**Kick-off: floor-standing DC fast charger with four guns**

Operators of public car parks and depots need one outdoor DC fast charger that serves mixed fleets. It has two guns to GB/T 20234.3 and two CCS2 guns to IEC 62196-3, and all four must be able to charge at once. We plan 500 units a year.

**Output**
- At least 200 kW in total, for batteries from 250 to 900 V.
- One 800 V car charging alone must be able to take 150 kW.

**Site**
- Supply: 400 V, 50 Hz, three phases, neutral and earth, behind 400 A fuses; fault current 25 kA.
- The installer brings up three single cores of 185 mm² and two of 95 mm² through the foundation.
- Four M12 anchors stand 500 mm apart across the front and 784 mm apart from front to back.
- Outdoors, -25 to +45 °C, IP54.

**Size and handling**
- At most 2250 mm high. At most 1150 mm square, measured without guns and cables.
- At most 700 kg with its cables. It arrives by forklift and is set down by crane.

**Drivers**
- Screen, card reader, guns and emergency stop lie between 0.6 and 1.6 m above the ground.
- Each cable needs a place to hang, which must stand a load of 300 N.

**Service**
- One technician with hand tools does the repairs. No unit exchanged in service may weigh over 20 kg.
- An open door must stay open in gusts of 15 m/s.
- Emergency stop, or opening any door, must disconnect the outputs within half a second.

**Maker**
We are a sheet-metal cabinet builder with our own welding and powder coating. We can't pay for press dies for large panels at this volume, and we have no line for building power converters.

# The design

**1. What the brief comes down to**

- Supply: at 95% efficiency, 240 kW of output draws 240 / 0.95 / (1.732 x 0.4) = 365 A, about 370 A with auxiliaries. That fits the 400 A fuses.
- Heat: 240 x (1 / 0.95 - 1) = 12.6 kW. At a 15 K rise this needs 12,600 / (1.15 x 1005 x 15) = 0.73 m³/s, about 2600 m³/h.
- Wind: 15 m/s gives about 140 Pa. On a 704 x 1738 mm door that is 172 N, or 59 N m about its hinges.
- Short circuit: 25 kA rms means a first peak near 52 kA.

**2. Eight bought modules in four groups**

We can't build converters, so we buy them. A 30 kW module weighs 13.5 kg. A 60 kW unit of the same density would weigh 27 kg and break the 20 kg limit. Eight modules make 240 kW and split evenly into two per gun. A ninth would take the supply to about 415 A.

A fixed pair per gun gives only 60 kW, so the groups must lend to each other. Four links in a ring are cheaper in contactors, but opposite groups could then meet only through a neighbour's bus, which may be busy at another voltage. We link all six pairs. With four outputs that makes ten contactors per pole, 20 in all.

**3. Three rooms, with air from front to back**

Mains cores come from below, so the AC room is at the bottom. Gun cables enter high, so DC switching and controls are at the top, back to back. The modules stand between them, in two rows of four. One row of eight at 110 mm pitch would be 880 mm wide, against a 656 mm doorway.

Air could rise through the whole cabinet, but it would reach the electronics 15 K hotter. Instead it enters through the front door, crosses the modules and leaves through the rear door. A 5 mm bulkhead, two decks and sponge baffles keep hot air from returning. A small deck fan feeds filtered air to the upper room.

Each door has 38 louvres with mouths about 497 x 7.5 mm, 0.14 m² open. Four 225 mm fans, rated 1000 m³/h each in free air, leave a margin for filters and modules.

**4. Guns on cut corners**

Guns on a door would drag 32 mm cables round its hinges and take room from the louvres. We cut 90 mm off each corner of a 910 mm square body and give each corner face a holster, a cable hook and a charge light. Both doors stay free. The holsters slope by 10° and drain outward.

A 300 N load at a hook's outer cheek, 73 mm out, loads each of its two M6 studs with about 410 N (300 x 73 / 27 / 2).

**5. A welded body, sealed at few places**

A bolted frame with loose panels needs a seal round every panel. We weld posts, walls, floor, ceiling and decks from galvanised sheet, mostly 2 mm. Seals remain at the doors, canopy, gland plate and fittings. The price is that a damaged side wall can't be unbolted. Hand tools won't replace it, so we must still ask the buyer whether that counts among the technician's repairs.

Round each doorway a folded gutter ends in a lip. It presses 2.5 mm into the door's 8 mm sponge, a 31% squeeze. Three cams per door, joined by a rod, draw the door in.

The rack and its modules, about 160 kg, stand on the lower deck close to two cross rails 40 mm high and 4 mm thick. The front rail sees about 30 MPa.

**6. Doors that stay open**

A slotted stay stops each door at 100°. Pushed aside, it catches the door at about 91°. It acts 87 mm from the hinge axis, so the gust loads it with 59 / 0.087 = 680 N. At its notch one 7.9 x 6 mm limb carries this at about 60 MPa.

**7. AC path**

Main breaker (255 mm), contactor with tabs (218 mm) and five terminals at 45 mm pitch (225 mm) need 698 mm side by side, more than the doorway. The breaker and terminals therefore face the front and the contactor the rear. Copper bars of 30 x 10 mm join them along the right wall, at 370 / 300 = 1.2 A/mm².

At the fault peak the middle bar feels about 10.6 N/mm. Two laminate braces, 384 mm from each other, hold the bars. Taken as simply supported, a bar reaches about 130 MPa.

The breaker is a 630 A frame for 50 kA. Each terminal stands straight over its core's entry, with a tapped plate behind it, so the installer bolts the lugs on with one tool.

**8. DC path and safety**

Buses and straps are 25 x 5 mm copper: 300 A gives 2.4 A/mm² in the full section. One punched plate serves either pole, since fuses (plus) and shunts (minus) share a 100 mm hole spacing. Gun cables have 70 mm² power cores.

The modules' current limit can't be a gun cable's only overload protection: the eight, linked, can give 800 A into a cable meant for 250 or 300 A, and the 400 A output fuses clear short circuits only. Each gun's meter therefore has an overcurrent relay, which reads the gun's shunt. After 1 s above 275 A on GB/T or 330 A on CCS2 it cuts the coils of that gun's output contactors, whatever the boards and modules do. In that second 800 A warms a 70 mm² core by about 1 K. The relay also opens when the meter loses its supply, and after a trip it is reset by hand.

Stop button and door switches open a safety relay that cuts the coils of all DC contactors and of the AC contactor, without software. The incoming side stays live, so clear shields cover it.

**9. How the pieces are made**

- Laser and press brake: posts, walls, decks, doors, canopy. Every fold must be reachable with standard tools.
- Turret punch: louvres, and plates with drawn thread collars. This avoids large dies.
- Moulding: holsters, light lenses, gun shells and heads. They are curved or sealed and needed by the thousand, which carries a tool; they get draft.
- Turning: gun contacts, then silver plating.
- Investment casting: the GB/T latch lever, with its bore reamed afterwards.
- Sawing, drilling and bending: tinned copper bars.
- Routing: polycarbonate shields and laminate braces.
- Die cutting: flat gaskets and baffles.

Bought: modules and their sockets, breakers, contactors, fuses, shunts, meters, supplies, relays, fans, filters, screen, reader, handles, switches, glands and fasteners.

**10. Order of assembly**

1. Weld and coat plinth, body, canopy, hooks and doors with their louvres.
2. Bolt the body to the plinth; fit gland plate, glands, hooks, holsters and lights.
3. Push the rack in from the rear. Over the module breakers on its backplane it is 655 mm wide, so it has only 0.5 mm a side in the 656 mm doorway, less than a welded body can promise. Before release the breakers must move to step 4, to be snapped on inside: without them the rack is 614 mm wide, over the end stops.
4. Fit the braces, then the AC, feeder, DC and control plates, each built on the bench. Lay the bars, wire, fit shields.
5. Crimp and pot the gun heads, close the guns, clamp their cables.
6. Stick on baffles and slide in the modules.
7. Hang the doors, drop in the hinge pins, fit latches, stays and the deck fan.
8. Set and lock the meters' trips, test, then fit the canopy. The fork covers follow on site, once the anchors are tight.

**11. Check against the brief**

| Target | Verdict |
|---|---|
| 200 kW, four cars at once | Met by rating: 240 kW, 60 kW each, from 300 V; at 250 V just met, 8 x 100 A x 250 V = 200 kW |
| 150 kW into one 800 V car | Met by rating: 188 A, against 250 A on GB/T and 300 A on CCS2; cable heating to be tested |
| 250 to 900 V | Met: 200 to 1000 V |
| 400 A fuses | Met at 400 V: 370 A; at 10% undervoltage full output would draw 411 A, so the monitor board turns it down to 230 kW, 394 A |
| 25 kA fault | Breaker rated 50 kA; bars and braces to be tested |
| Mains cores, anchors | Met: five terminals; 14 mm holes at 500 x 784 mm |
| Gun standards | To be tested with gauges |
| Gun cables in overload | Each gun has its own trip; that its contactors break 800 A at 300 V is to be tested |
| 2250 mm high, 1150 mm square | Met: 2015 mm with antenna; 1020 mm over the canopy |
| 700 kg | Estimated 620 kg with cables; to be weighed |
| Forklift and crane | Fork slots and four M16 eye points provided; lift to be tested |
| Driver's reach, 0.6 to 1.6 m | Met: about 0.66 m (gun's tail) to 1.45 m (top of touch glass) |
| Hook, 300 N | To be proof-loaded |
| -25 to +45 °C, IP54 | To be tested |
| 20 kg service limit | Met for the modules, 13.5 kg each; a gun with its cable to be weighed |
| One technician, hand tools | Met for the modules, two panel screws each; other exchanges to be tried on the first unit; side walls to be settled with the buyer |
| Door in 15 m/s gusts | To be tested: the stay sees about 60 MPa, but its brackets and the door's twist are unproven |
| Disconnection in 0.5 s | To be tested |

**Weak spots, accepted or open**

- The airflow rests on free-air ratings. We have no fan curves yet, so this stays open: the flow against filters, louvres and modules must be worked out before release, and below 2600 m³/h the door needs stronger fans.
- The CCS2 guns' 300 A can't be held without limit on a hot day. Probes in the gun turn the current down.
- The module breakers stand in exhaust air of about 60 °C. We chose 80 A units, spaced apart, for a 46 A load.
- The site must leave room for a door to swing at both front and rear.

design.py (build123d, millimetres) builds the pieces and their assembly, and ends with product, the parts list, where each made piece names the folder of its shop programs. Its other words: bodies: what moves as one, the first standing still; joins: how the copies of a body hold; joints: a tree, each at 0 in the pose drawn; stops: copies that meet at the end of a range; loops: pins that close a linkage; followers: pushed along until they touch; springs: their two ends; cables: drawn only; order: each copy with the way it comes from, and how far; show: about six seconds of the product at work; stands: false if it is held, hung or bolted down; mounted: what a wall, door or bench holds; carries: the load of its use; yearly: how many are made in a year; spec: the ratings, loads, sizes and flows of such a product; drives: what moves each axis; tools: tool points with their payload. Part 1 of 7:

FILE: design.py
"""Floor-standing 240 kW DC fast charger with four guns: two GB/T at the left, two CCS2 at the right."""

import functools
import math

from build123d import *


# ---- Cabinet
WIDTH, CUT = 910, 90  # square body with cut corners
HALF = WIDTH / 2
FLAT = HALF - CUT  # half the width of a wall
DIAGONAL = (WIDTH - CUT) / math.sqrt(2)  # from the middle to a corner face
THIN, SHEET, STOUT, THICK, HEAVY = 1.5, 2, 3, 4, 6  # gauges of sheet
INNER = HALF - SHEET
PLINTH_W, PLINTH_CUT, PLINTH_H, PLINTH_T, PLINTH_FLANGE = 850, 70, 100, 4, 60
BASE_BOLT_OUT, BASE_BOLT_ALONG = 392, 250  # anchors and body bolts
FORK_X, FORK_Z, FORK_SLOT, FORK_COVER, FORK_SCREWS = 190, 41, (180, 48), (220, 60), 202
BODY_TOP = 1878
WALL_Z0, WALL_Z1 = PLINTH_H + STOUT, BODY_TOP - STOUT
WALL_H = WALL_Z1 - WALL_Z0
POST_LAP = 40  # a post's leg behind the side wall
JAMB, GUTTER, OPENING, LIP_BACK = 355, 24, 328, 7.5  # gutter round each door
SILL_LAND, SILL_H = 14, 41
DRIP = (690, 9)
CANOPY_W, CANOPY_CUT, CANOPY_TOP, CANOPY_RIM, CANOPY_SEAL, CANOPY_GASKET = 1020, 105, 2000, 37, 5, 8
CANOPY_Z = BODY_TOP + CANOPY_SEAL
SOFFIT_FLANGE, SOFFIT_LAP, CANOPY_GASKET_W, HATCH = 35, 18, 12, (640, 836)  # the canopy closes an opening in the ceiling
EYE_X, EYE_Y, EYE_PAD_W, EYE_PAD_T, EYE_POST_D, EYE_SPIGOT, EYE_THREAD = 380, 240, 50, 15, 35, 20, 30  # roof bolts, which give way to M16 lifting eyes
ROOF_RIB_Y, ROOF_RIB_H = EYE_Y + EYE_POST_D / 2 + 3, 70  # a rib beside each pair of roof bolts
ANTENNA_Y = -120
POCKET_Y, POCKET_W, POCKET_Z0, POCKET_Z1 = 100, 96, 1495, 1669
POCKET_SLOPE, POCKET_FLOOR, POCKET_FACE = 40, 186, 90  # from upright
SPEAKER_Y, SPEAKER_Z, SPEAKER_D, SPEAKER_THREAD = -230, 1743, 56, 48
STOP_Y, STOP_Z, STOP_TRAVEL = -290, 1300, 5  # emergency stop on the right wall
LOWER_DECK_Z, UPPER_DECK_Z, DECK_FLANGE = 440, 1112, 25
DECK_Y, DECK_SIDE, DECK_END, DECK_CUT = 405, 320, 320, 37
UPPER_DECK_BACK = 390  # its rear edge stops short of the door's fan box
DECK_FAN_AT, DECK_FAN, DECK_FAN_H, DECK_FAN_HOLES, DECK_FAN_BORE = (0, -348), 92, 38, 82.5, 86  # blows filtered air through the upper room
BAFFLE_T, BAFFLE_SQUEEZE = 8, 1.5  # sponge between the decks and the front door keeps the hot air from the intake
FLOOR_DRAINS = [(200, -340), (0, 340)]
CROSS_H, CROSS_D = 40, 25  # rails from wall to wall
HIGH_BOLT_X, LOW_BOLT_X, PILLAR_X, BRACE_X = (40, 300), 214, (122, 257), 317  # their threads, to both sides
LOW_RAILS_Z, HIGH_RAILS_Z = (173, LOWER_DECK_Z - SHEET - CROSS_H / 2), (1170, 1752)
PANEL_Y, PLATE, PLATE_CUT = 190, STOUT, 5  # mounting plates: face, thickness, cut corners
CROSS_Y = PANEL_Y - PLATE
CLEAT_X, CLEAT_Z, CLEAT_W, SADDLE_HOLES = 165, 1812, 30, 58  # clamps of the gun cables, over the top rails and facing the doors
GUN_EARTH_Z, GUN_EARTH_BOLT = 1788, 85  # the guns' earth bar faces the front door
GUN_CABLE_D = 32
SEAL_T, SEAL = 3, 2  # EPDM sponge under the holsters and the gland plate, free and squeezed

# ---- Corner fittings
LIGHT_Z, LIGHT_L, LIGHT_W, LIGHT_STUDS, LIGHT_DEEP = 1286, 296, 24, 320, 8
HOOK_Z, HOOK_R, HOOK_LIP, HOOK_SPAN, HOOK_DEEP, HOOK_STUDS, HOOK_STUD_UP = 963, 86, 38, 29, 76, 60, 14
HOLSTER_Z, HOLSTER_W, HOLSTER_H, HOLSTER_STUDS = 804, 104, 156, (76, 182)
HOLSTER_FLANGE, HOLSTER_SEAT = (112, 200, 6), SHEET + SEAL  # width, height, corner radius; its depth behind the corner face
HOLSTER_TILT, HOLSTER_DEEP, HOLSTER_DROP, HOLSTER_WALL, CUP_DEEP = 10, 20, 3, 3, 46
ROOT_R = 0.8  # inside corners of the mouldings
HOLSTER_RIB, HOLSTER_BOSS = (150, 80, 30, 2.1), 10  # rib behind the cup: root, crest, depth, thickness; boss at each stud
DRAIN_W, DRAIN_FALL = 10, 2  # a channel under the cup falls outward by this angle

# ---- Doors (x across, heights from the floor)
DOOR_W, DOOR_Z0, DOOR_Z1, DOOR_DEEP = 704, 120, 1858, 18
DOOR_SWING = 100
GASKET_W, GASKET_T = 14, 8
HINGE_X, HINGE_BACK, HINGE_Z, HINGE_T, HINGE_PIN, HINGE_PLAY = -344, 8, (300, 990, 1680), 12, 6, 3
HINGE_BORE, HINGE_HEAD, KNUCKLE_R, LEAF_ROOM = HINGE_PIN + 0.3, 10, 2.5, 2  # leaves and knuckles are welded on a rod through their bores
LOUVRE_Z, LOUVRE_FIELD, LOUVRE_COUNT, LOUVRE_PITCH = 785, (512, 648), 38, 17
LOUVRE_L, LOUVRE_W, LOUVRE_H = 508, 14, 9
LOUVRE_ROWS = [(k - (LOUVRE_COUNT - 1) / 2) * LOUVRE_PITCH for k in range(LOUVRE_COUNT)]
VENT_W, VENT_H, VENT_DEEP, FAN_BOX_DEEP, VENT_FOOT = 536, 656, 28, 48, 24  # filter box and fan box
LOUVRE_PANEL, FILTER_MAT = (VENT_W + 4, VENT_H + 2 * VENT_FOOT), (VENT_W - 8, VENT_H - 6)
MESH_PITCH, MESH_WIRE, OUTLET_MESH_T, OUTLET_MAT_T = 32, 2, 0.5, 12
BOX_STUDS, VENT_HOLE = [(x, y) for x in (-120, 120) for y in (-342, 342)], 6  # in the louvre panel, behind the door's skin
FAN_SIZE, FAN_DEEP, FAN_HOLES, FAN_BORE, FAN_FLANGE = 225, 80, 170, 216, 6
FAN_SPOTS = [(x, y) for x in (-125, 125) for y in (-160, 160)]
SCREEN_Z, SCREEN, SCREEN_CUT, SCREEN_GLASS, SCREEN_GLASS_UP, SCREEN_PROUD, SCREEN_BACK = 1386, (210, 150), (197, 137), (202, 119), 4, 4, 39
SCREEN_SCREWS, GLASS_ROOM = 120, 1.2
READER_Z, READER_WINDOW, READER_STUDS = 1230, (124, 76), 170
HANDLE_X, HANDLE_Z, HANDLE_W, HANDLE_L, HANDLE_TOP, HANDLE_PROUD, HANDLE_SCREWS = 304, 1045, 30, 162, 22, 22, (-30, -125)
CAM_Z, CAM_REACH, CAM_CRANK, CAM_CRANK_ANGLE, CAM_BACK = (300, HANDLE_Z, 1680), 44, 24, 225, GUTTER + SHEET
CAM_W, CAM_T, CAM_RAMP, CAM_POST_D, CAM_FOOT_D, CAM_THREAD = 22, HEAVY, (24, 10, 2.6), 16, 28, 12  # ramp: length, width, rise
PIVOT_D, PIVOT_PLAY, PIVOT_THREAD = 8, 0.3, 9  # DIN 923 M6
STAY_FRAME_X, STAY_REACH, STAY_BRACKET_W, STAY_LEG, STAY_W, STAY_NOTCH = -124, 38, 50, 60, 24, (10, 12, 3)  # notch: from the slot's end, across, back
STAY_Z = WALL_Z1 - STAY_LEG - HEAVY - PIVOT_PLAY
STIFFENER, STIFFENER_X, SPINE_L = (30, 16), -298, 1630
STIFFENER_Z, STAY_DOOR_X = (280, STAY_Z - STAY_LEG - STIFFENER[0] / 2), STIFFENER_X + (STIFFENER[0] + STAY_BRACKET_W) / 2
SWITCH_X, SWITCH_Z, SWITCH_FREE, SWITCH_PRESSED, SWITCH_TRAVEL = 200, 1822, 21, 4, 6  # door switch
BOND_X, BOND_Z, BOND_PAD_D, BOND_PAD_T, BOND_L = -240, 1190, 20, 2, 14  # earth stud of a door, with its bare contact flange

# ---- Guns: x along the plug's axis from the holster's face, y up, z across
SHELL_WALL, NOSE_L, HEAD_FLANGE, HEAD_FLOOR, RETAINER_T, DRAFT, WELL_DRAFT = 3, 42, 4, -3, 3, 0.5, 0.75
LEAN = math.tan(math.radians(DRAFT))
# Stations of a shell's limb: the two ends of its section on the parting plane, its half width, and its fullness (0 round, 1 boxy)
GBT_BODY = [(0, 28, 0, -52, 42, 0.6), (45, 28, 45, -53, 42, 0.6), (92, 27, 82, -53, 41, 0.6), (124, 10, 100, -57, 38, 0.5), (135, -24, 111, -64, 34, 0.5),
            (150, -54, 120, -75, 30, 0.4), (178, -97, 145, -117, 29, 0.4), (201, -119, 162, -143, 34, 0.6), (215.5, -140, 178.5, -164, 33, 0.6)]
GBT_HOOD = [(0, 44, 0, 6, 21, 0.9), (80, 46, 80, 6, 22, 0.9), (150, 49, 150, 4, 22, 0.9), (192, 51, 192, 6, 22, 0.9), (209, 48, 207, 14, 20.5, 0.8), (218, 41, 214, 23, 14, 0.6)]
GBT_GRIP = [(203, 34, 170, 14, 17, 0.4), (217, 15, 178, -11, 18.5, 0.4), (246, -30, 206, -56, 19.5, 0.4), (272, -71, 232, -96, 19, 0.4), (271, -89, 235, -103, 17.5, 0.4),
            (253, -112, 232, -109, 15, 0.5), (233, -128, 221, -115, 13, 0.6), (207, -143, 195, -124, 13, 0.6)]
GBT_ARCH = [(136, -36, 120, -38, 13, 0.4), (137, -18, 114, -13, 14, 0.4), (142, -6, 122, 14, 15, 0.4), (153, 0, 149, 22, 15, 0.4), (166, -1, 176, 20, 14, 0.4), (181, -10, 194, 5, 12, 0.4)]
CCS_BODY = [(0, 47, 0, -54, 38, 1), (40, 44, 40, -54, 38, 0.9), (84, 37, 76, -55, 36, 0.7), (119, 17, 99, -58, 32, 0.5), (146, -13, 112, -66, 28, 0.3),
            (173, -46, 130, -85, 26, 0.1), (190, -77, 153, -108, 24, 0)]
CCS_GRIP = [(62, 38, 70, 4, 17, 0.6), (110, 38, 122, 4, 18, 0.6), (148, 36, 150, 14, 18, 0.5), (188, 34, 172, 15, 17.5, 0.4), (208, 25, 186, 5, 17.5, 0.4), (248, -18, 224, -37, 17.5, 0.4),
            (262, -47, 233, -52, 17, 0.4), (252, -68, 231, -62, 15, 0.5), (229, -80, 222, -66, 13, 0.6), (200, -78, 203, -64, 12, 0.6), (162, -70, 170, -55, 12, 0.6)]
GBT_SCREWS = [(54, -42.5), (55, 14), (98, -46), (196, 10), (250, -76), (210, -128.5), (164, -136)]  # the last two clamp the cable
CCS_SCREWS = [(54, -44), (54, 31), (98, -47), (104, 24), (202, 14), (246, -48), (166.5, -55), (139, -80)]  # the last two clamp the cable
BOOT_L, BOOT_NECK = 18, 36
LIP_IN, LIP_W, LIP_H, LIP_PLAY, FLANGE_PLAY = 1.4, 1.2, 1.5, 0.1, 0.35
HEAD_BACK = SHELL_WALL + FLANGE_PLAY + HEAD_FLANGE
GRIP_RIBS, GRIP_BITE, JACKET_IN = (8, 22), 0.6, 24  # ribs that hold the cable's jacket, from the tail
FERRULE_D, FERRULE_L, FERRULE_WALL, FERRULE_KEY, FERRULE_WEB = 35, 12, 1.2, 8, 2  # between those ribs; a web of each half cradles it, with a peg in its cross hole
CORE = {185: 25, 95: 19, 70: 14, 35: 10, 25: 8.5, 16: 7, 4: 4.4, 2.5: 3.6, 1.5: 3, 1: 2.5, 0.5: 2}  # insulated cores, mm2: diameter
POT_L, POT_WALL, POT_FREEBOARD, POT_HOLE = 38, 2.2, 1, 5  # the retainer is a cup, in which the crimps are potted
GBT_POT_HOLES, CCS_POT_HOLES = [(-20.5, -14.5), (20.5, -14.5)], [(-16, -2), (0, -36)]  # the resin runs through them, round the contacts' seats
GBT_Y, GBT_NOSE_D, GBT_FLAT = -14, 64, 30.5  # GB/T 20234.3 plug face
GBT_FACE = {  # in the order in which they make: PE, CC2, DC+ and DC-, A- and A+, S- and S+, CC1
    "Earth pin": [(0, -20)], "Check pin": [(0, 21)], "Power pin": [(17, 0), (-17, 0)], "Auxiliary pin": [(-14.25, -20), (14.25, -20)],
    "Signal pin": [(-12, 19.5), (12, 19.5)], "Signal socket": [(0, 10)]}
GBT_BORES = {"Earth pin": 15.6, "Check pin": 10.3, "Power pin": 25.4, "Auxiliary pin": 10.3, "Signal pin": 10.3, "Signal socket": 5.8}  # the inlet's tubes enter them
GBT_CORING = [(0, -6.5, 7), (21.5, 16.5, 5.5), (22.5, -16, 5), (6.3, 12.5, 4.5), (7, 26.5, 4), (9, -26.5, 4)]  # x to both sides, y, diameter
GBT_SPOKES = [(90, 11, 4.8), (-38, 13.5, 3.4), (218, 13.5, 3.4)]  # slots from the middle core, between the bores: angle, length, width
CCS_Y, CCS_NOSE_D, CCS_FLAT, CCS_DC_DROP, CCS_DC_NOSE = 15, 60, 23, 46, (58, 31)  # IEC 62196-3 configuration FF
TYPE2_WELL, TYPE2_FLAT, TYPE2_DEEP, TYPE2_TUBES, TYPE2_SUNK = 51.8, 18.9, 35.5, (13.8, 9.3), 8  # type 2 female
CCS_FACE = {"Earth socket": [(0, 0)], "Power socket": [(-13.5, -CCS_DC_DROP), (13.5, -CCS_DC_DROP)], "Signal socket": [(-8, 11.2), (8, 11.2)]}  # PE, DC, CP and PP
CCS_DC_SUNK, GUARD_T, GUARD_HOLE = 7, 2.5, 9  # a lip keeps fingers from each DC socket
CCS_TUBES = {"Earth socket": (TYPE2_TUBES[0], TYPE2_SUNK), "Power socket": (19, CCS_DC_SUNK), "Signal socket": (TYPE2_TUBES[1], TYPE2_SUNK)}  # outside, end under the rim
CCS_LOCK, CCS_LOCK_IN = (8, 5), 20  # windows for the vehicle's locking pin, and their middle from the rim
GBT_PROBES, CCS_PROBES, PROBE_L = [(-22, 11), (22, 11), (0, -6.5), (0, -0.5)], [(-13.5, -34), (13.5, -34), (16, -2)], 15  # pockets of two Pt1000 and the coding resistors
SEAT_POWER, SEAT_EARTH, SEAT_SIGNAL, SEAT_PLAY = 17.5, 11.5, 5.6, 0.1  # the contacts float in their seats, between the head's floor and the retainer
SEAT_L, CRIMP_ROOT = HEAD_BACK - HEAD_FLOOR, 17
POWER_BARREL, EARTH_BARREL = (SEAT_POWER, 42, 15.4, 11.5), (SEAT_EARTH, 32, 9.4, 7)  # seat, length, outside, bore; for 70 and 25 mm2
AUXILIARY_BARREL, SIGNAL_BARREL = (SEAT_SIGNAL, 24, 4.2, 2.8), (SEAT_SIGNAL, 24, 3.2, 1.6)  # for 4 and 0.75 mm2
CONTACTS = {  # diameter, length, the pin that it takes; GB/T 20234.3 pins and IEC 62196-3 sockets
    "Earth pin": (6, 36, 0, *EARTH_BARREL), "Check pin": (3, 30, 0, *SIGNAL_BARREL), "Power pin": (12, 28, 0, *POWER_BARREL),
    "Auxiliary pin": (3, 26, 0, *AUXILIARY_BARREL), "Signal pin": (3, 24, 0, *SIGNAL_BARREL),
    "Earth socket": (8.6, 30, 6, *EARTH_BARREL), "Power socket": (12, 29, 8, *POWER_BARREL), "Signal socket": (4.6, 22, 3, *SIGNAL_BARREL)}
TIP_L, TIP_STUB, TIP_GROOVE = 7, (8, 5), (6.4, 2)  # insulating tip of a DC pin, moulded over a stub; diameters and lengths
WELL_FLOOR, WINDOW_PLAY = TYPE2_DEEP - NOSE_L, 0.15
SOCKET_LEAD, SOCKET_FLOOR, SOCKET_PLAY, BAND_SUNK, BAND_GRIP = 0.1, 4, 0.2, 1.5, 0.3  # only the contact band touches the pin
BANDS = {8: (9.4, 14, 0.25), 6: (7, 12, 0.2), 3: (3.6, 8, 0.12)}  # louvred contact bands by their pin: outside, length, strip
LEVER_PIVOT, LEVER_W, LEVER_H, LEVER_SWING, LEVER_BORE, LEVER_WALL = (95, 29), 12, 7, 3.5, 4.1, 2
LEVER_HUB, LEVER_SPINE = 11, (-76, 8, 8, 46)  # its back rises over the pivot: from, half the crest's length, height, to
BUTTON_X, BUTTON_L, BUTTON_W, BUTTON_TOP = 194, 26, 18, 56
CATCH, CATCH_HOLE, DOWEL_L = (-14, 23.2), 3.9, 24  # steel pin in the GB/T holster
SPRING_X, SPRING_SEAT_Y = 164, 11.5
LOCK_AT, LOCK_CASE, LOCK_NOSE, LOCK_TRAVEL = (117, 14.2), (30, 16, 20), (6, 5.4, 6), 5  # the bolt slides along the gun, between the lever's toe and the channel's floor
TOE_X, TOE, TOE_PLAY = 141.5, (4, 8), 0.2
RELEASE_D, RELEASE_L, RELEASE_PLAY, RELEASE_TOOL = 2.5, 19, 0.6, 3  # emergency release: the bolt's pin ends in a slot of the cover, where a screwdriver pushes it forward
MICRO_X, MICRO_CASE, MICRO_FREE, MICRO_PRESSED, MICRO_TRAVEL = 155, (20, 10, 6.4), 12.4, 1.2, 1.7  # over the lever, which presses it only while the hook is right down
MICRO_Y = LEVER_PIVOT[1] + LEVER_H / 2 + MICRO_FREE - MICRO_PRESSED
CHANNEL_Y, CHANNEL_WALL, SUMP_X, SUMP_DRAIN, LEAD_X, LEAD_HOLE, LEAD_CIRCLE = 25, 2, 85, (5, 3), 93, 8, 2.2  # a wall parts the latch's channel from the cable's room
SUMP_Y = LOCK_AT[1] - LOCK_CASE[1] / 2 - 0.2
SPRING_D, SPRING_WIRE, SPRING_COILS, SPRING_FREE, SPRING_FITTED = 8, 0.8, 6, 20, LEVER_PIVOT[1] - LEVER_H / 2 - SPRING_SEAT_Y

# ---- Power modules and rack
MODULE_W, MODULE_H, MODULE_L, MODULE_FACE = 85, 300, 440, (106, 322)
MODULE_SCREWS = [(-30, 156), (30, -156)]
BAY_X, ROW_PITCH, SHELF_FLANGE = (-165, -55, 55, 165), 324, 20
SHELF_Z = [LOWER_DECK_Z + SHELF_FLANGE + k * ROW_PITCH for k in range(3)]
BAY_Z = [z + THIN + MODULE_H / 2 for z in SHELF_Z[:2]]
BULKHEAD_Y, BULKHEAD_T, RACK_HALF, RACK_L, RACK_H, RACK_FLANGE = -300, 5, 222, 450, 668, 24
RACK_Y0 = BULKHEAD_Y + BULKHEAD_T
RACK_Y1 = RACK_Y0 + RACK_L
RACK_SCREW_X, RACK_SCREW_Z, RACK_FOOT = RACK_HALF + 15, (500, 774, 1048), 190
PLUG, PLUG_DOWN, SOCKET_SCREWS, SOCKET_FLOAT = (34, 104), 75, 130, 1  # a socket floats on its shoulder screws, to each side
BRANCH_X, BRANCH_Z, BRANCH_RAIL_L, BRANCH_SCREWS = 285, 725, 390, (-175, 175)  # rails of the modules' breakers, on the backplane's wings
GUIDE_H, GUIDE_L, GUIDE_PLAY = 30, 420, 1

# ---- AC section
PANEL_W, POST_H, PILLAR_H = 644, 40, 120  # control plate; busbar insulators; pillars of the shields
LOW_PANEL_W, LOW_PANEL_Z = 590, (161, 429)
AC_Z, POLE_PITCH, AC_BAR_W, AC_BAR_T, AC_BAR_R, BAR_END, BAR_NEXT = 325, 45, 30, 10, 12, 15, 30
POLES_Z = [AC_Z + k * POLE_PITCH for k in (1, 0, -1)]
BREAKER_X, BREAKER, BREAKER_PADS, BREAKER_HOLES, BREAKER_MAT, TOGGLE_THROW = 150, (255, 140, 110), 113.5, (180, 45), 3, 24
CONTACTOR_X, CONTACTOR, CONTACTOR_PADS, CONTACTOR_HOLES = 145, (150, 140, 170), 92, (132, 122)  # on the rear plate
ENTRY_AT, MAINS_POST_X, SURGE_TAPS, CONTROL_TAP = (-190, -252.5), 3, (-63, -45, -27), 287
EARTH_X, NEUTRAL_X, *MAINS_X = (ENTRY_AT[0] + k * POLE_PITCH for k in range(-2, 3))  # five terminals in the doorway, each straight over its core's entry
TERMINAL_Z, TERMINAL_POSTS, TERMINAL_TAPS, NUT_PLATE = 355, (320, 265), (214, 198), (54, 25, 10)  # upright bars of neutral and earth; a tapped plate behind every terminal
EARTH_BAR_Z, EARTH_BAR_BOLTS, EARTH_BAR_TAPS = 232, (10, 240), (47, 165, 189, 213)  # taps: arrester, rear bar, gun earth bar, controls
WASHER_BORE, WASHER_D, WASHER_T = 8.4, 16, 1.6  # ISO 7089 M8
FEEDER_X, FEEDER_LAP_Y, FEEDER_POSTS, FEEDER_TAPS = BRACE_X - AC_BAR_T / 2, 275, (-215, -85), (-180, -125, -45, 10)
BRACE_W, BRACE_T, BRACE_WINDOW = 40, 10, (AC_BAR_T + 8, AC_BAR_W + 0.6, 4)
GLAND_PLATE, GLAND_WINDOW, GLAND_PLATE_AT, GLAND_PLATE_Z = (450, 156, 5), (420, 112, 8), (-150, -276), WALL_Z0 + SEAL
ENTRY_WINDOW, ENTRY_STUDS = (232, 42, 4), (140, 58)  # split gland of the five cores; their crimped lugs pass the window
ENTRY, ENTRY_FOOT = (230, 40, 28), (256, 70, 5)  # its frame hangs in the window by a flange
GLAND_PLATE_BOLTS = [(x, y) for x in (-195, 0, 195) for y in (-67, 67)]
FLOOD_BOLT, FLOOD_BODY, FLOOD_H = GLAND_PLATE_BOLTS[2], 25, 16  # the flood sensor lies under this bolt
SURGE_RAIL_X, SURGE_RAIL_Z, SURGE_RAIL_L, SHORT_RAIL_SCREWS, RAIL_LIFT = 42, 200, 240, (-100, 100), 65  # on pillars, so that toggles and flags stand through the shield
SURGE_ROW_X, SURGE_WINDOW, HEATER_RAIL = -70, (185, 46), (-130, 207)
MODULE_BAR_X, LOW_BAR_Z, MODULE_BAR_POSTS, MODULE_BAR_TAPS = 20, 215, (35, 205), range(64, 177, 16)  # rear earth bar: each module by itself
SHIELD_ENDS, SHIELD_SPLIT, SKIRT_Z = (4 - INNER, 378), -100, (112, 186)  # they leave less than a finger's gap round the incoming terminals
AC_PILLARS = [(s * x, z) for s in (-1, 1) for x in PILLAR_X for z in LOW_RAILS_Z]
FEEDER_PILLARS = [(s * x, z) for x, z in ((270, 225), (PILLAR_X[1], LOW_RAILS_Z[1])) for s in (-1, 1)]

# ---- DC section, one plate for each pole
DC_PLATE_X, DC_PLATE_W, BUS_PITCH, DC_BAR_W, DC_BAR_T = sum(HIGH_BOLT_X) / 2, 338, 90, 25, 5
BUS_X = [(k - 1.5) * BUS_PITCH for k in range(4)]
RELAY_D, RELAY_H, RELAY_BASE, RELAY_HOLE, RELAY_STUDS = 56, 70, 58, 24, 30
SPACER_D, SPACER_H, STRAP_END = 20, RELAY_H - POST_H - DC_BAR_T, 10
LINKS = [(0, 1, 0, 1255), (2, 3, 2, 1255), (1, 2, 1, 1305), (0, 2, 0, 1355), (0, 3, 1, 1405), (1, 3, 2, 1455)]  # bus, bus, gap that holds the contactor, height
FEED_Z, BUS_TOP_Z, FUSE_HOLES = 1212, 1515, 100
OUTPUT_Z = BUS_TOP_Z + BUS_PITCH / 2
FUSE_Z = (BUS_TOP_Z + BUS_PITCH, BUS_TOP_Z + BUS_PITCH + FUSE_HOLES)
DC_PILLARS = [(x, z) for x in (-BUS_PITCH, BUS_PITCH) for z in (1195, 1722)]
DC_SHIELD_W, DC_SHIELD_Z = 406, (1124, 1788)  # the two meet in the middle, shut on the deck, and reach a finger's length past bare metal

# ---- Controls
DIN_Z, DIN_L, DIN_SCREWS, MOUTH_DEEP = (1296, 1470), 540, (-250, 0, 250), 8
DUCT_Z, DUCT_L, DUCT_W, DUCT_H, RISER_X = (1198, 1392, 1548), 560, 30, 50, 300
BOARD_Z, BOARD_T, BOARD_LIFT, BOARD_EDGE = 1655, 1.6, 12, 5
GUN_BOARD, MONITOR_BOARD, BILLING_BOARD, LIGHT_BOARD = (100, 140), (150, 140), (180, 110), (36, 340)
BOARD_R, BOARD_HOLE, PROP_IN = 3, 3.2, 15  # a board over 120 wide has a further post behind each row of terminals
JACK_PEGS, JACK_PEG_D, JACK_IN = 11.43, 3.25, 11  # RJ45 jack
LIGHT_R, LIGHT_HOLE, LIGHT_PLUG = 6, 4.3, 140
WAY_PITCH, PORT_IN, PORT_H = 3.5, 6, 2.5  # screw terminals: their pitch, their pins from the edge, their mouths above the board
WIDE_PITCH = dict.fromkeys(("12 V", "auxiliary"), 6.35)  # these blocks take 4 mm2
PORTS = {  # the blocks along a board's lower (-1) and upper edge from the left, with their ways
    "Gun board": (GUN_BOARD, {-1: {"12 V": 2, "supply": 3, "coils": 4, "light": 4, "meters": 4, "bus": 2}, 1: {"auxiliary": 2, "gun": 12}}),
    "Monitor board": (MONITOR_BOARD, {-1: {"supply": 3, "billing": 4, "relays": 6, "links": 12, "sensors": 4, "bus": 2, "modules": 3},
                                      1: {"speaker": 2, "links open": 12, "outputs open": 8, "mains open": 2, "safety": 5, "deck fan": 2}}),
    "Billing board": (BILLING_BOARD, {-1: {"panel": 4, "reader": 4, "network": 5, "supply": 4}})}
GUN_BOARD_X = (-255, -143, 143, 255)
WIRE_HOLE_X, WIRE_HOLE_Y, BUSH_HOLE = 410, -240, 40  # harness ways through the decks
FRONT_WAY, REAR_WAY, SIGNAL_WAY = (WIRE_HOLE_X, WIRE_HOLE_Y), (WIRE_HOLE_X, -WIRE_HOLE_Y), (-WIRE_HOLE_X, -WIRE_HOLE_Y)

UP = (Align.CENTER, Align.CENTER, Align.MIN)
DOWN = (Align.CENTER, Align.CENTER, Align.MAX)
X, Y, Z = Vector(1, 0, 0), Vector(0, 1, 0), Vector(0, 0, 1)
PITCH = {3: 0.5, 4: 0.7, 5: 0.8, 6: 1, 8: 1.25, 10: 1.5, 12: 1.75, 16: 2}
THREAD_CHAMFER, RUN_OUT = 0.4, 3  # a blind thread's core hole is RUN_OUT pitches deeper
CLEAR = {3: 3.4, 4: 4.5, 5: 5.5, 6: 6.6, 8: 9, 10: 11, 12: 14}


# ======================================================================== Shared features


def at(origin, z=Z, x=None):
    """A place whose z axis (and x axis) point the given ways."""
    z = Vector(z)
    return Plane(Vector(origin), x_dir=Vector(x) if x is not None else (Y if abs(z.X) > 0.5 else X), z_dir=z).location


def polar(r, degrees):
    return Vector(r * math.cos(math.radians(degrees)), r * math.sin(math.radians(degrees)))


def corners(w, h, x=0, y=0):
    return [(x - w / 2, y - h / 2), (x + w / 2, y - h / 2), (x + w / 2, y + h / 2), (x - w / 2, y + h / 2)]


def octagon(width, cut, inset=0):
    """A square with cut corners, counter-clockwise from the front left."""
    a, b = width / 2 - inset, width / 2 - cut - inset * math.tan(math.pi / 8)
    return [(-b, -a), (b, -a), (a, -b), (a, b), (b, a), (-b, a), (-a, b), (-a, -b)]


def outline(points):
    return Face(Wire.make_polygon([Vector(p) for p in points]))


def left_of(way):
    return Vector(-way.Y, way.X)


def folded(points, t, r=None):
    """Section of a folded sheet. The points are the sharp corners of one face; the metal lies to their left; r is the inside radius."""
    r, points = r or t, [Vector(p) for p in points]
    ways = [(b - a).normalized() for a, b in zip(points, points[1:])]
    edges, ends = [], []
    for shift in (0, t):
        start = last = points[0] + left_of(ways[0]) * shift
        for corner, a, b in zip(points[1:], ways, ways[1:]):
            turn = math.copysign(1, a.cross(b).Z)
            radius = r + t if turn > 0 else r
            centre = corner - a * radius * math.tan(math.radians(a.get_angle(b)) / 2) + left_of(a) * radius * turn
            arc = [centre - left_of(w) * (radius * turn - shift) for w in (a, (a + b).normalized(), b)]
            if (arc[0] - last).length > 1e-6:
                edges.append(Edge.make_line(last, arc[0]))
            edges.append(Edge.make_three_point_arc(*arc))
            last = arc[2]
        end = points[-1] + left_of(ways[-1]) * shift
        if (end - last).length > 1e-6:
            edges.append(Edge.make_line(last, end))
        ends.append((start, end))
    return Face(Wire(edges + [Edge.make_line(p, q) for p, q in zip(*ends)]))


def fold_along_x(points, t, length, r=None, mode=Mode.ADD):
    """Extrudes a folded section, given in y and z, evenly about x = 0."""
    return extrude(Plane.YZ * folded(points, t, r), amount=length / 2, both=True, mode=mode)


def channel(width, depth, t, length):
    """A channel along x whose web's outer face lies on z = 0, legs downward."""
    return fold_along_x([(width / 2, -depth), (width / 2, 0), (-width / 2, 0), (-width / 2, -depth)], t, length)


def pan(points, t, height, sides=None):
    """A tray on z = 0 with the outside sizes given (counter-clockwise), its sides folded up at an inside radius of t."""
    points, n = [Vector(p) for p in points], len(points)
    sides = range(n) if sides is None else sides
    ways = [(points[(k + 1) % n] - points[k]).normalized() for k in range(n)]

    def inset(by):
        moved = []
        for k in range(n):
            a, b, da, db = ways[k - 1], ways[k], by * ((k - 1) % n in sides), by * (k in sides)
            moved.append(points[k] + (b * da - a * db) / a.cross(b).Z)
        return moved

    base, rim = inset(2 * t), inset(t + 0.2)
    extrude(outline(base), amount=t, dir=Z)
    for k in sides:
        way = ways[k]
        a, b = base[k] + way * t / 4 * ((k - 1) % n in sides), base[(k + 1) % n] - way * t / 4 * ((k + 1) % n in sides)
        across = Plane(a, x_dir=-left_of(way), z_dir=-way)
        extrude(across * folded([(0, 0), (2 * t, 0), (2 * t, height)], t), amount=(b - a).length, dir=way)
        before = (a - rim[k]).dot(way) * ((k - 1) % n in sides)  # neighbouring sides close up above the corner's relief
        after = (rim[(k + 1) % n] - b).dot(way) * ((k + 1) % n in sides)
        if before or after:
            wall = across.offset(before) * outline([(t, 3 * t), (2 * t, 3 * t), (2 * t, height), (t, height)])
            extrude(wall, amount=(b - a).length + before + after, dir=way)


def drill(spots, d, plane=Plane.XY, reach=2500):
    """Round holes square to the plane, as far as reach to both sides of it."""
    discs = [plane * Pos(*spot) * Face(Wire.make_circle(d / 2)) for spot in spots]
    extrude(Sketch(discs), amount=reach, both=True, mode=Mode.SUBTRACT)


def collars(spots, d, t, plane=Plane.XY):
    """Plunged and tapped holes in a sheet of thickness t; the collars stand on the plane."""
    rings = [plane * Pos(*spot) * Face(Wire.make_circle((d + t) / 2)) for spot in spots]
    extrude(Sketch(rings), amount=min(d - t, t), dir=plane.z_dir)
    drill(spots, d, plane, d)


def rounded(w, h, r):
    face = outline(corners(w, h))
    return face.fillet_2d(r, face.vertices()) if r else face


def clipped(w, h, cut):
    face = outline(corners(w, h))
    return face.chamfer_2d(cut, cut, face.vertices())


def windows(spots, w, h, r=2, plane=Plane.XY, reach=2500):
    """Rectangular openings square to the plane."""
    extrude(Sketch([plane * Pos(*spot) * rounded(w, h, r) for spot in spots]), amount=reach, both=True, mode=Mode.SUBTRACT)


def block(x0, x1, y0, y1, z0, z1, mode=Mode.ADD):
    add(Solid.make_box(abs(x1 - x0), abs(y1 - y0), abs(z1 - z0), Plane((min(x0, x1), min(y0, y1), min(z0, z1)))), mode=mode)


def turned(profile, mode=Mode.ADD):
    """Revolves (radius, height) points about z."""
    revolve(Plane.XZ * outline(profile), axis=Axis.Z, mode=mode)


def drilled(d, depth, top=0):
    """A blind hole down the z axis, with the drill's point."""
    turned([(0, top), (d / 2, top), (d / 2, top - depth), (0, top - depth - 0.3 * d)], Mode.SUBTRACT)


def tapped(d, depth, top):
    """A blind thread down the z axis, with its chamfer and the deeper core hole."""
    turned([(0, top), (d / 2 + THREAD_CHAMFER, top), (d / 2, top - THREAD_CHAMFER), (d / 2, top - depth), (0, top - depth)], Mode.SUBTRACT)
    drilled(d - PITCH[d], depth + RUN_OUT * PITCH[d], top)


def hexagon(flats, z0, z1, mode=Mode.ADD):
    extrude(Plane.XY.offset(z0) * outline([polar(flats / math.sqrt(3), 30 + 60 * k) for k in range(6)]), amount=z1 - z0, dir=Z, mode=mode)


# ======================================================================== Plinth


def make_plinth_side():
    half, length = PLINTH_W / 2, 2 * octagon(PLINTH_W, PLINTH_CUT, PLINTH_T)[1][0]
    with BuildPart() as rail:
        fold_along_x([(PLINTH_FLANGE, PLINTH_H), (0, PLINTH_H), (0, 0), (PLINTH_FLANGE, 0)], PLINTH_T, length)
        drill([(s * BASE_BOLT_ALONG, half - BASE_BOLT_OUT) for s in (-1, 1)], CLEAR[12])
    return rail.part


def make_plinth_front():
    with BuildPart() as rail:
        add(make_plinth_side())
        windows([(s * FORK_X, FORK_Z) for s in (-1, 1)], *FORK_SLOT, 5, Plane.XZ)
        drill([(s * FORK_X + k * FORK_SCREWS / 2, FORK_Z) for s in (-1, 1) for k in (-1, 1)], 4, Plane.XZ)  # tapped M4
    return rail.part


def make_plinth_corner():
    with BuildPart() as corner:
        Box(math.dist(*octagon(PLINTH_W, PLINTH_CUT, PLINTH_T)[1:3]), PLINTH_H, PLINTH_T, align=DOWN)
    return corner.part


def make_fork_cover():
    with BuildPart() as cover:
        extrude(rounded(*FORK_COVER, 2), amount=SHEET)
        drill([(k * FORK_SCREWS / 2, 0) for k in (-1, 1)], CLEAR[4])
    return cover.part


# ======================================================================== Welded body

BODY_BOLTS = corners(2 * BASE_BOLT_OUT, 2 * BASE_BOLT_ALONG)
ROOF_BOLTS = corners(2 * EYE_X, 2 * EYE_Y)
HOLSTER_SPOTS, LIGHT_SPOTS = corners(*HOLSTER_STUDS, 0, HOLSTER_Z), [(0, LIGHT_Z + s * LIGHT_STUDS / 2) for s in (-1, 1)]  # clinch studs, flush under the coat
WALL_BOND = (FLAT - 70, BOND_Z)
AC_WIRE_HOLES = [(x, PANEL_Y + 104) for x in FEEDER_TAPS]
DC_WIRE_HOLES = [(s * DC_PLATE_X + x, PANEL_Y + POST_H + DC_BAR_T / 2) for s in (-1, 1) for x in BUS_X]
LOWER_DECK_HOLES = [(-x, y) for x, y in (FRONT_WAY, REAR_WAY, *AC_WIRE_HOLES)]  # this deck lies with its flanges down
UPPER_DECK_HOLES = [FRONT_WAY, REAR_WAY, SIGNAL_WAY, *DC_WIRE_HOLES]
RACK_BOLTS = [(s * RACK_SCREW_X, RACK_Y0 + RACK_L / 2 + RACK_FOOT) for s in (-1, 1)]
GLAND_PLATE_THREADS = [(GLAND_PLATE_AT[0] + x, GLAND_PLATE_AT[1] + y) for x, y in GLAND_PLATE_BOLTS]


def make_floor():
    with BuildPart() as floor:
        extrude(outline(octagon(WIDTH, CUT)), amount=STOUT)
        drill(BODY_BOLTS + FLOOR_DRAINS, CLEAR[12])
        windows([GLAND_PLATE_AT], *GLAND_WINDOW)
        collars(GLAND_PLATE_THREADS, 5, STOUT, Plane.XY.offset(STOUT))  # the gland plate is drawn down onto them
    return floor.part


def make_ceiling():
    with BuildPart() as ceiling:
        extrude(outline(octagon(WIDTH, CUT)), amount=STOUT)
        fillet(ceiling.edges().filter_by(Axis.Z), 2 * SHEET)
        windows([(0, 0)], *HATCH, 25)
        drill(ROOF_BOLTS, EYE_SPIGOT + 0.5)
    return ceiling.part


def make_lifting_pad():
    with BuildPart() as pad:
        block(-EYE_PAD_W / 2, INNER - EYE_X, -EYE_PAD_W / 2, EYE_PAD_W / 2, -EYE_PAD_T, 0)
        drill([(0, 0)], EYE_SPIGOT)
    return pad.part


def make_roof_post():
    r, spigot, foot, top = EYE_POST_D / 2, (EYE_SPIGOT - 0.05) / 2, -STOUT - EYE_PAD_T - 5, CANOPY_TOP - SHEET - BODY_TOP
    with BuildPart() as post:
        turned([(0, foot), (spigot - 1, foot), (spigot, foot + 1), (spigot, 0), (r, 0), (r, top), (0, top)])
        tapped(16, EYE_THREAD, top)
    return post.part


def make_hinge_post():
    """Corner face, door jamb and gutter lip in one fold; the origin is the uncut corner of the square."""
    jamb, lip = HALF - JAMB, HALF - OPENING - SHEET
    face = Plane((CUT / 2, CUT / 2, -WALL_Z0), x_dir=(1, -1, 0), z_dir=(-1, -1, 0))
    with BuildPart() as post:
        section = folded([(SHEET, CUT + POST_LAP), (SHEET, CUT - SHEET), (CUT, 0), (jamb, 0), (jamb, GUTTER), (lip, GUTTER), (lip, LIP_BACK)], SHEET)
        extrude(section, amount=WALL_H, dir=Z)
        for z in (0, WALL_H - SILL_H):  # sill and header carry the lip on
            block(lip - SHEET, lip + 2 * SHEET, 0, 2 * GUTTER, z, z + SILL_H, Mode.SUBTRACT)
        windows([(0, HOLSTER_Z)], HOLSTER_W, HOLSTER_H, 4, face, 3)
        windows([(0, LIGHT_Z)], LIGHT_W + 0.6, LIGHT_L + 0.6, LIGHT_W / 2, face, 3)
        drill([(s * HOOK_STUDS / 2, HOOK_Z + HOOK_STUD_UP) for s in (-1, 1)], 8, face, 3)
        drill(HOLSTER_SPOTS, 5, face, 3)
        drill(LIGHT_SPOTS, 4, face, 3)
    return post.part


def make_latch_post():
    with BuildPart() as post:
        add(make_hinge_post())
        mirror(about=Plane.YZ, mode=Mode.REPLACE)
    return post.part


def side_wall(hole, d):
    """Seen from outside, with heights from the floor."""
    with BuildPart() as wall:
        block(-FLAT, FLAT, WALL_Z0, WALL_Z1, -SHEET, 0)
        windows([(s * POCKET_Y, (POCKET_Z0 + POCKET_Z1) / 2) for s in (-1, 1)], POCKET_W, POCKET_Z1 - POCKET_Z0)
        drill([hole], d)
    return wall.part


def make_left_wall():
    return side_wall((-SPEAKER_Y, SPEAKER_Z), SPEAKER_THREAD + 0.4)


def make_right_wall():
    return side_wall((STOP_Y, STOP_Z), 22.4)  # 22 mm hole


def make_sill():
    """Turned over, it is the header."""
    lip = SILL_H - SHEET
    with BuildPart() as sill:
        fold_along_x([(LIP_BACK, lip), (GUTTER, lip), (GUTTER, SILL_LAND), (0, SILL_LAND), (0, 0)], SHEET, 2 * JAMB)
        for s in (-1, 1):  # the posts' gutters pass here
            block(s * (OPENING + 2 * SHEET), s * FLAT, GUTTER - SHEET, 2 * GUTTER, 0, SILL_H, Mode.SUBTRACT)
            block(s * (OPENING + 2 * SHEET), s * FLAT, 0, GUTTER, SILL_LAND + SHEET, SILL_H, Mode.SUBTRACT)
    return sill.part


def make_drip_strip():
    with BuildPart() as strip:
        Box(*DRIP, STOUT, align=UP)
    return strip.part


def deck(cable_holes, back=DECK_Y):
    side = [(DECK_END, -DECK_Y), (INNER, -DECK_SIDE), (INNER, DECK_SIDE), (DECK_END, back)]
    with BuildPart() as tray:
        pan(side + [(-x, y) for x, y in side[::-1]], SHEET, DECK_FLANGE, (1, 3, 5, 7))
        ears = Pos(0, (back - DECK_Y) / 2) * clipped(2 * INNER - 4 * SHEET, back + DECK_Y - 4 * SHEET, DECK_CUT)  # they keep the hot air from coming round
        extrude(ears, amount=SHEET, dir=Z)
        drill(cable_holes, BUSH_HOLE)
    return tray.part


def make_lower_deck():
    with BuildPart() as tray:
        add(deck(LOWER_DECK_HOLES))
        drill(RACK_BOLTS, 8.7)  # clinch nuts M6
        windows(corners(2 * INNER, 2 * CROSS_Y - CROSS_D), 5 * SHEET, CROSS_D + 2, 0)  # the cross rails pass here
    return tray.part


def make_upper_deck():
    with BuildPart() as tray:
        add(deck(UPPER_DECK_HOLES, UPPER_DECK_BACK))
        drill([DECK_FAN_AT], DECK_FAN_BORE)
        drill(corners(DECK_FAN_HOLES, DECK_FAN_HOLES, *DECK_FAN_AT), 4)  # tapped M4
    return tray.part


def make_bulkhead():
    """Parts the cold front of the modules from their hot back."""
    with BuildPart() as bulkhead:
        block(-INNER, INNER, LOWER_DECK_Z, UPPER_DECK_Z, -BULKHEAD_T, 0)
        windows([(x, z) for x in BAY_X for z in BAY_Z], MODULE_W + 2, MODULE_H + 2, 1)
        drill([(x + u, z + v) for x in BAY_X for z in BAY_Z for u, v in MODULE_SCREWS], 5)  # tapped M5
        drill([(s * RACK_SCREW_X, z) for s in (-1, 1) for z in RACK_SCREW_Z], CLEAR[5])
    return bulkhead.part


def make_cross_rail():
    with BuildPart() as rail:
        pan(corners(2 * INNER, CROSS_H), THICK, CROSS_D)  # its end tabs lie on the walls
        mirror(about=Plane.XY, mode=Mode.REPLACE)
        for d, places in ((6, (*HIGH_BOLT_X, LOW_BOLT_X, BRACE_X)), (5, PILLAR_X)):
            collars([(s * x, 0) for s in (-1, 1) for x in places], d, THICK, -Plane.XY.offset(-THICK))
    return rail.part


def make_cleat_rail():
    """Closes the back of a top cross rail; heights from the floor. Each ear takes a saddle, and the shoulders take the guns' earth bar."""
    foot, middle = (HIGH_RAILS_Z[1] + s * (CROSS_H / 2 + THICK) for s in (-1, 1))
    inner, shoulder, ear = GUN_EARTH_BOLT - BAR_END, GUN_EARTH_Z + BAR_END, CLEAT_Z + SADDLE_HOLES / 2 + BAR_END
    side = [(CLEAT_X + CLEAT_W / 2, foot), (CLEAT_X + CLEAT_W / 2, ear), (CLEAT_X - CLEAT_W / 2, ear), (CLEAT_X - CLEAT_W / 2, shoulder), (inner, shoulder), (inner, middle)]
    with BuildPart() as rail:
        with BuildSketch() as plan:
            Polygon(*side, *[(-x, z) for x, z in side[::-1]], align=None)
            fillet(plan.vertices(), HEAVY)
        extrude(amount=-HEAVY)
        drill(corners(2 * CLEAT_X, SADDLE_HOLES, 0, CLEAT_Z) + [(s * GUN_EARTH_BOLT, GUN_EARTH_Z) for s in (-1, 1)], 6)  # tapped M6
    return rail.part


def pocket_line():
    """A cable pocket from the side: depth from the wall and height above the window's lower edge."""
    knee = polar(POCKET_FLOOR, 90 - POCKET_SLOPE)
    top = knee + polar(POCKET_FACE, 180 - POCKET_SLOPE)
    return [Vector(0, top.Y), top, knee, Vector(0, 0)]


def pocket_gland():
    middle, way = (pocket_line()[1] + pocket_line()[2]) / 2, polar(1, 90 - POCKET_SLOPE)
    return Plane((0, middle.X, middle.Y), x_dir=X, z_dir=(0, -way.X, -way.Y))


def make_pocket_back():
    with BuildPart() as back:
        fold_along_x(pocket_line(), SHEET, POCKET_W)
        drill([(0, 0)], 50.3, pocket_gland(), 5)  # gland hole M50
    return back.part


def make_pocket_cheek():
    roof, top, knee, _ = pocket_line()
    land = 6  # for the weld
    with BuildPart() as cheek:
        extrude(outline([(0, -2 * land), (knee.X + 1.5 * land, knee.Y - 1), (top.X + land / 2, top.Y + land), (0, roof.Y + land)]), amount=SHEET)
    return cheek.part


def make_hinge_leaf():
    reach = GUTTER - HINGE_BACK
    with BuildPart() as leaf:
        with BuildSketch():
            Circle(5.4)
            Polygon((-1, 0), (5, 0), (9, reach), (-1, reach), align=None)
            Circle(HINGE_BORE / 2, mode=Mode.SUBTRACT)
        extrude(amount=HINGE_T)
    return leaf.part


def make_stay_bracket():
    with BuildPart() as bracket:
        fold_along_x([(STAY_REACH + 12, 0), (0, 0), (0, -STAY_LEG)], HEAVY, STAY_BRACKET_W)
        drill([(0, STAY_REACH)], 6)  # tapped M6
    return bracket.part


SWITCH_Y = -INNER + SWITCH_FREE - SWITCH_PRESSED  # of the switch's screws


def make_switch_bracket():
    holes = SWITCH_Y + HALF - GUTTER - SHEET
    with BuildPart() as bracket:
        fold_along_x([(holes - 12, 0), (THICK, 0), (THICK, 34)], THICK, 36)
        drill([(s * 10, holes) for s in (-1, 1)], 4)  # tapped M4
    return bracket.part


def make_gland_plate():
    """Aluminium, so that no steel ring closes round a single phase."""
    x0, y0 = GLAND_PLATE_AT
    entry = (ENTRY_AT[0] - x0, ENTRY_AT[1] - y0)
    with BuildPart() as plate:
        extrude(rounded(*GLAND_PLATE), amount=STOUT)
        windows([entry], *ENTRY_WINDOW)
        drill(corners(*ENTRY_STUDS, *entry), 5)  # clinch studs M5
        drill(GLAND_PLATE_BOLTS, CLEAR[5])
    return plate.part


def flat_gasket(outside, window, screws, stop):
    """A frame of self-adhesive sponge; outside and window are width, height and corner radius. At each screw it clears a hard stop of the diameter given."""
    with BuildPart() as gasket:
        extrude(rounded(*outside), amount=SEAL_T)
        windows([(0, 0)], *window)
        drill(screws, stop + 1)
    return gasket.part


def make_gland_plate_gasket():
    return flat_gasket(GLAND_PLATE, GLAND_WINDOW, GLAND_PLATE_BOLTS, 5 + STOUT)

# ======================================================================== Canopy


def make_roof():
    with BuildPart() as roof:
        pan(octagon(CANOPY_W, CANOPY_CUT), SHEET, CANOPY_RIM)
        drill([(0, ANTENNA_Y)], 12.3)
        drill(ROOF_BOLTS, 17)
    return roof.part


def make_roof_rib():
    """Hangs from the roof (y = 0) and carries the bolts' pull out to the soffits, which press on the gasket. Its upper corners clear the rim and the soffit's lap."""
    run, rise = (CANOPY_W - WIDTH) / 2, CANOPY_TOP - CANOPY_RIM - CANOPY_Z
    inside = CANOPY_W / 2 - SHEET * math.hypot(run, rise) / rise
    side = [(inside - (drop + SHEET - CANOPY_RIM) * run / rise, -drop) for drop in (ROOF_RIB_H, CANOPY_RIM + 2 * SHEET)]
    side.append((side[-1][0], 0))
    with BuildPart() as part:
        extrude(outline(side + [(-x, y) for x, y in side[::-1]]), amount=SHEET, dir=Z)
    return part.part


def soffit(run, below, above):
    """One sloping face under the roof, with a flange that lies on the body and one that laps inside the roof's rim; its ends leave a vee for the weld."""
    slope = Vector(run, CANOPY_TOP - CANOPY_RIM - CANOPY_Z)
    way, mitre = slope.normalized(), math.tan(math.pi / 8)
    knee, bend = slope * (1 - SHEET / run), 2 * SHEET * math.tan(math.acos(way.X) / 2)
    length, low = knee.length - 2 * SHEET * math.tan(math.asin(way.X) / 2), below / 2 - SHEET * mitre
    high = low + (above - below) / 2 * length / slope.length
    face = Plane((0, 0, 0), x_dir=X, z_dir=(0, -way.Y, way.X))
    with BuildPart() as part:
        fold_along_x([(-bend, 0), (0, 0), way * bend], SHEET, 2 * low)
        extrude(face * outline([(-low, bend), (low, bend), (high, length), (-high, length)]), amount=SHEET, dir=face.z_dir)
        fold_along_x([way * length, knee, knee + Y * SOFFIT_LAP], SHEET, 2 * (high - SHEET))
        inner = low - SOFFIT_FLANGE * mitre
        extrude(outline([(-inner, -SOFFIT_FLANGE), (inner, -SOFFIT_FLANGE), (low, -bend), (-low, -bend)]), amount=SHEET, dir=Z)
    return part.part


def make_long_soffit():
    return soffit((CANOPY_W - WIDTH) / 2, WIDTH - 2 * CANOPY_CUT, CANOPY_W - 2 * CANOPY_CUT)


def make_corner_soffit():
    return soffit((CANOPY_W - WIDTH) / math.sqrt(2), CANOPY_CUT * math.sqrt(2), CANOPY_CUT * math.sqrt(2))


def make_canopy_gasket():
    with BuildPart() as gasket:
        outer, inner = (outline(octagon(WIDTH, CANOPY_CUT, k * CANOPY_GASKET_W)) for k in (1, 2))
        extrude(outer - inner, amount=CANOPY_GASKET, dir=Z)  # squeezed by a third when the roof lies on its posts
    return gasket.part


# ======================================================================== Corner fittings: z out of the corner face, y up


def make_hook_cheek():
    """The fan-shaped end of a hook; the origin is the crown of the saddle."""
    inner, outer = HOOK_R - STOUT, HOOK_R + HOOK_LIP
    with BuildPart() as plate:
        with BuildSketch(Plane((0, -HOOK_R, 0))) as fan:
            Circle(outer)
            Circle(inner, mode=Mode.SUBTRACT)
            Polygon((0, 0), polar(2 * outer, 90 - HOOK_SPAN), polar(2 * outer, 90 + HOOK_SPAN), align=None, mode=Mode.INTERSECT)
            fillet(fan.vertices().group_by(Axis.Y)[-1], 10)
        extrude(amount=STOUT)
    return plate.part


def make_hook_saddle():
    with BuildPart() as saddle:
        with BuildSketch(Plane((0, -HOOK_R, 0))):
            Circle(HOOK_R)
            Circle(HOOK_R - STOUT, mode=Mode.SUBTRACT)
            Polygon((0, 0), polar(2 * HOOK_R, 90 - HOOK_SPAN), polar(2 * HOOK_R, 90 + HOOK_SPAN), align=None, mode=Mode.INTERSECT)
        extrude(amount=HOOK_DEEP - 2 * STOUT)
    return saddle.part


def make_light_diffuser():
    """The lens stands through the post; the board closes the tray behind it."""
    (w, h), wall, studs = LIGHT_BOARD, 2, [(0, s * LIGHT_STUDS / 2) for s in (-1, 1)]
    back = -SHEET - LIGHT_DEEP
    with BuildPart() as lens:
        extrude(Plane.XY.offset(back) * rounded(w, h, LIGHT_R), amount=LIGHT_DEEP, taper=1)
        extrude(Plane.XY.offset(-SHEET) * rounded(LIGHT_W, LIGHT_L, LIGHT_W / 2 - 0.2), amount=2 * SHEET, taper=1)
        fillet(lens.edges().group_by(Axis.Z)[-1], wall + ROOT_R / 2)
        extrude(Plane.XY.offset(back) * rounded(w - 2 * wall, h - 2 * wall, LIGHT_R - wall), amount=LIGHT_DEEP - wall, taper=1, mode=Mode.SUBTRACT)
        extrude(Plane.XY.offset(back) * rounded(LIGHT_W - 2 * wall, LIGHT_L - 2 * wall, 9), amount=-back, taper=1, mode=Mode.SUBTRACT)
        with Locations(*[(*stud, back) for stud in studs]):
            Cone(4.3, 4.5, LIGHT_DEEP - wall, align=UP)
        floors = [lens.faces().filter_by(Plane.XY).filter_by_position(Axis.Z, z - 0.1, z + 0.1)[0] for z in (-SHEET - wall, 0)]
        roots = [floor.outer_wire() for floor in floors] + floors[0].inner_wires().sort_by(SortBy.LENGTH)[:2]
        fillet([edge for wire in roots for edge in wire.edges()], ROOT_R)
        drill(studs, 5)
    return lens.part


HOLSTER_FACE = Plane((0, -HOLSTER_DROP, -HOLSTER_DEEP), x_dir=X, z_dir=(0, math.sin(math.radians(HOLSTER_TILT)), math.cos(math.radians(HOLSTER_TILT))))


def flatted(d, flat):
    return (Face(Wire.make_circle(d / 2)) & outline(corners(2 * d, 2 * d, 0, flat - d))).faces()[0]


def gbt_nose(grow):
    return [flatted(GBT_NOSE_D + 2 * grow, GBT_FLAT + grow)]


def ccs_nose(grow):
    w, h = (size + 2 * grow for size in CCS_DC_NOSE)
    return [flatted(CCS_NOSE_D + 2 * grow, CCS_FLAT + grow), Pos(0, -CCS_DC_DROP) * rounded(w, h, h / 2 - 0.5), Pos(0, -CCS_NOSE_D / 2) * rounded(30 + 2 * grow, 16, 0)]


def drafted(faces, plane, z0, z1, mode=Mode.ADD, draft=DRAFT):
    """Outlines carried from z0 to z1, narrowing by the draft."""
    for face in faces:
        start = plane.offset(z0) * face
        way = plane.z_dir * (z1 - z0)
        extrude(start if start.normal_at().dot(way) > 0 else -start, amount=way.length, taper=draft, mode=mode)


CATCH_PLANE = Plane(HOLSTER_FACE.location * at((0, 0, 0), -X, Z))
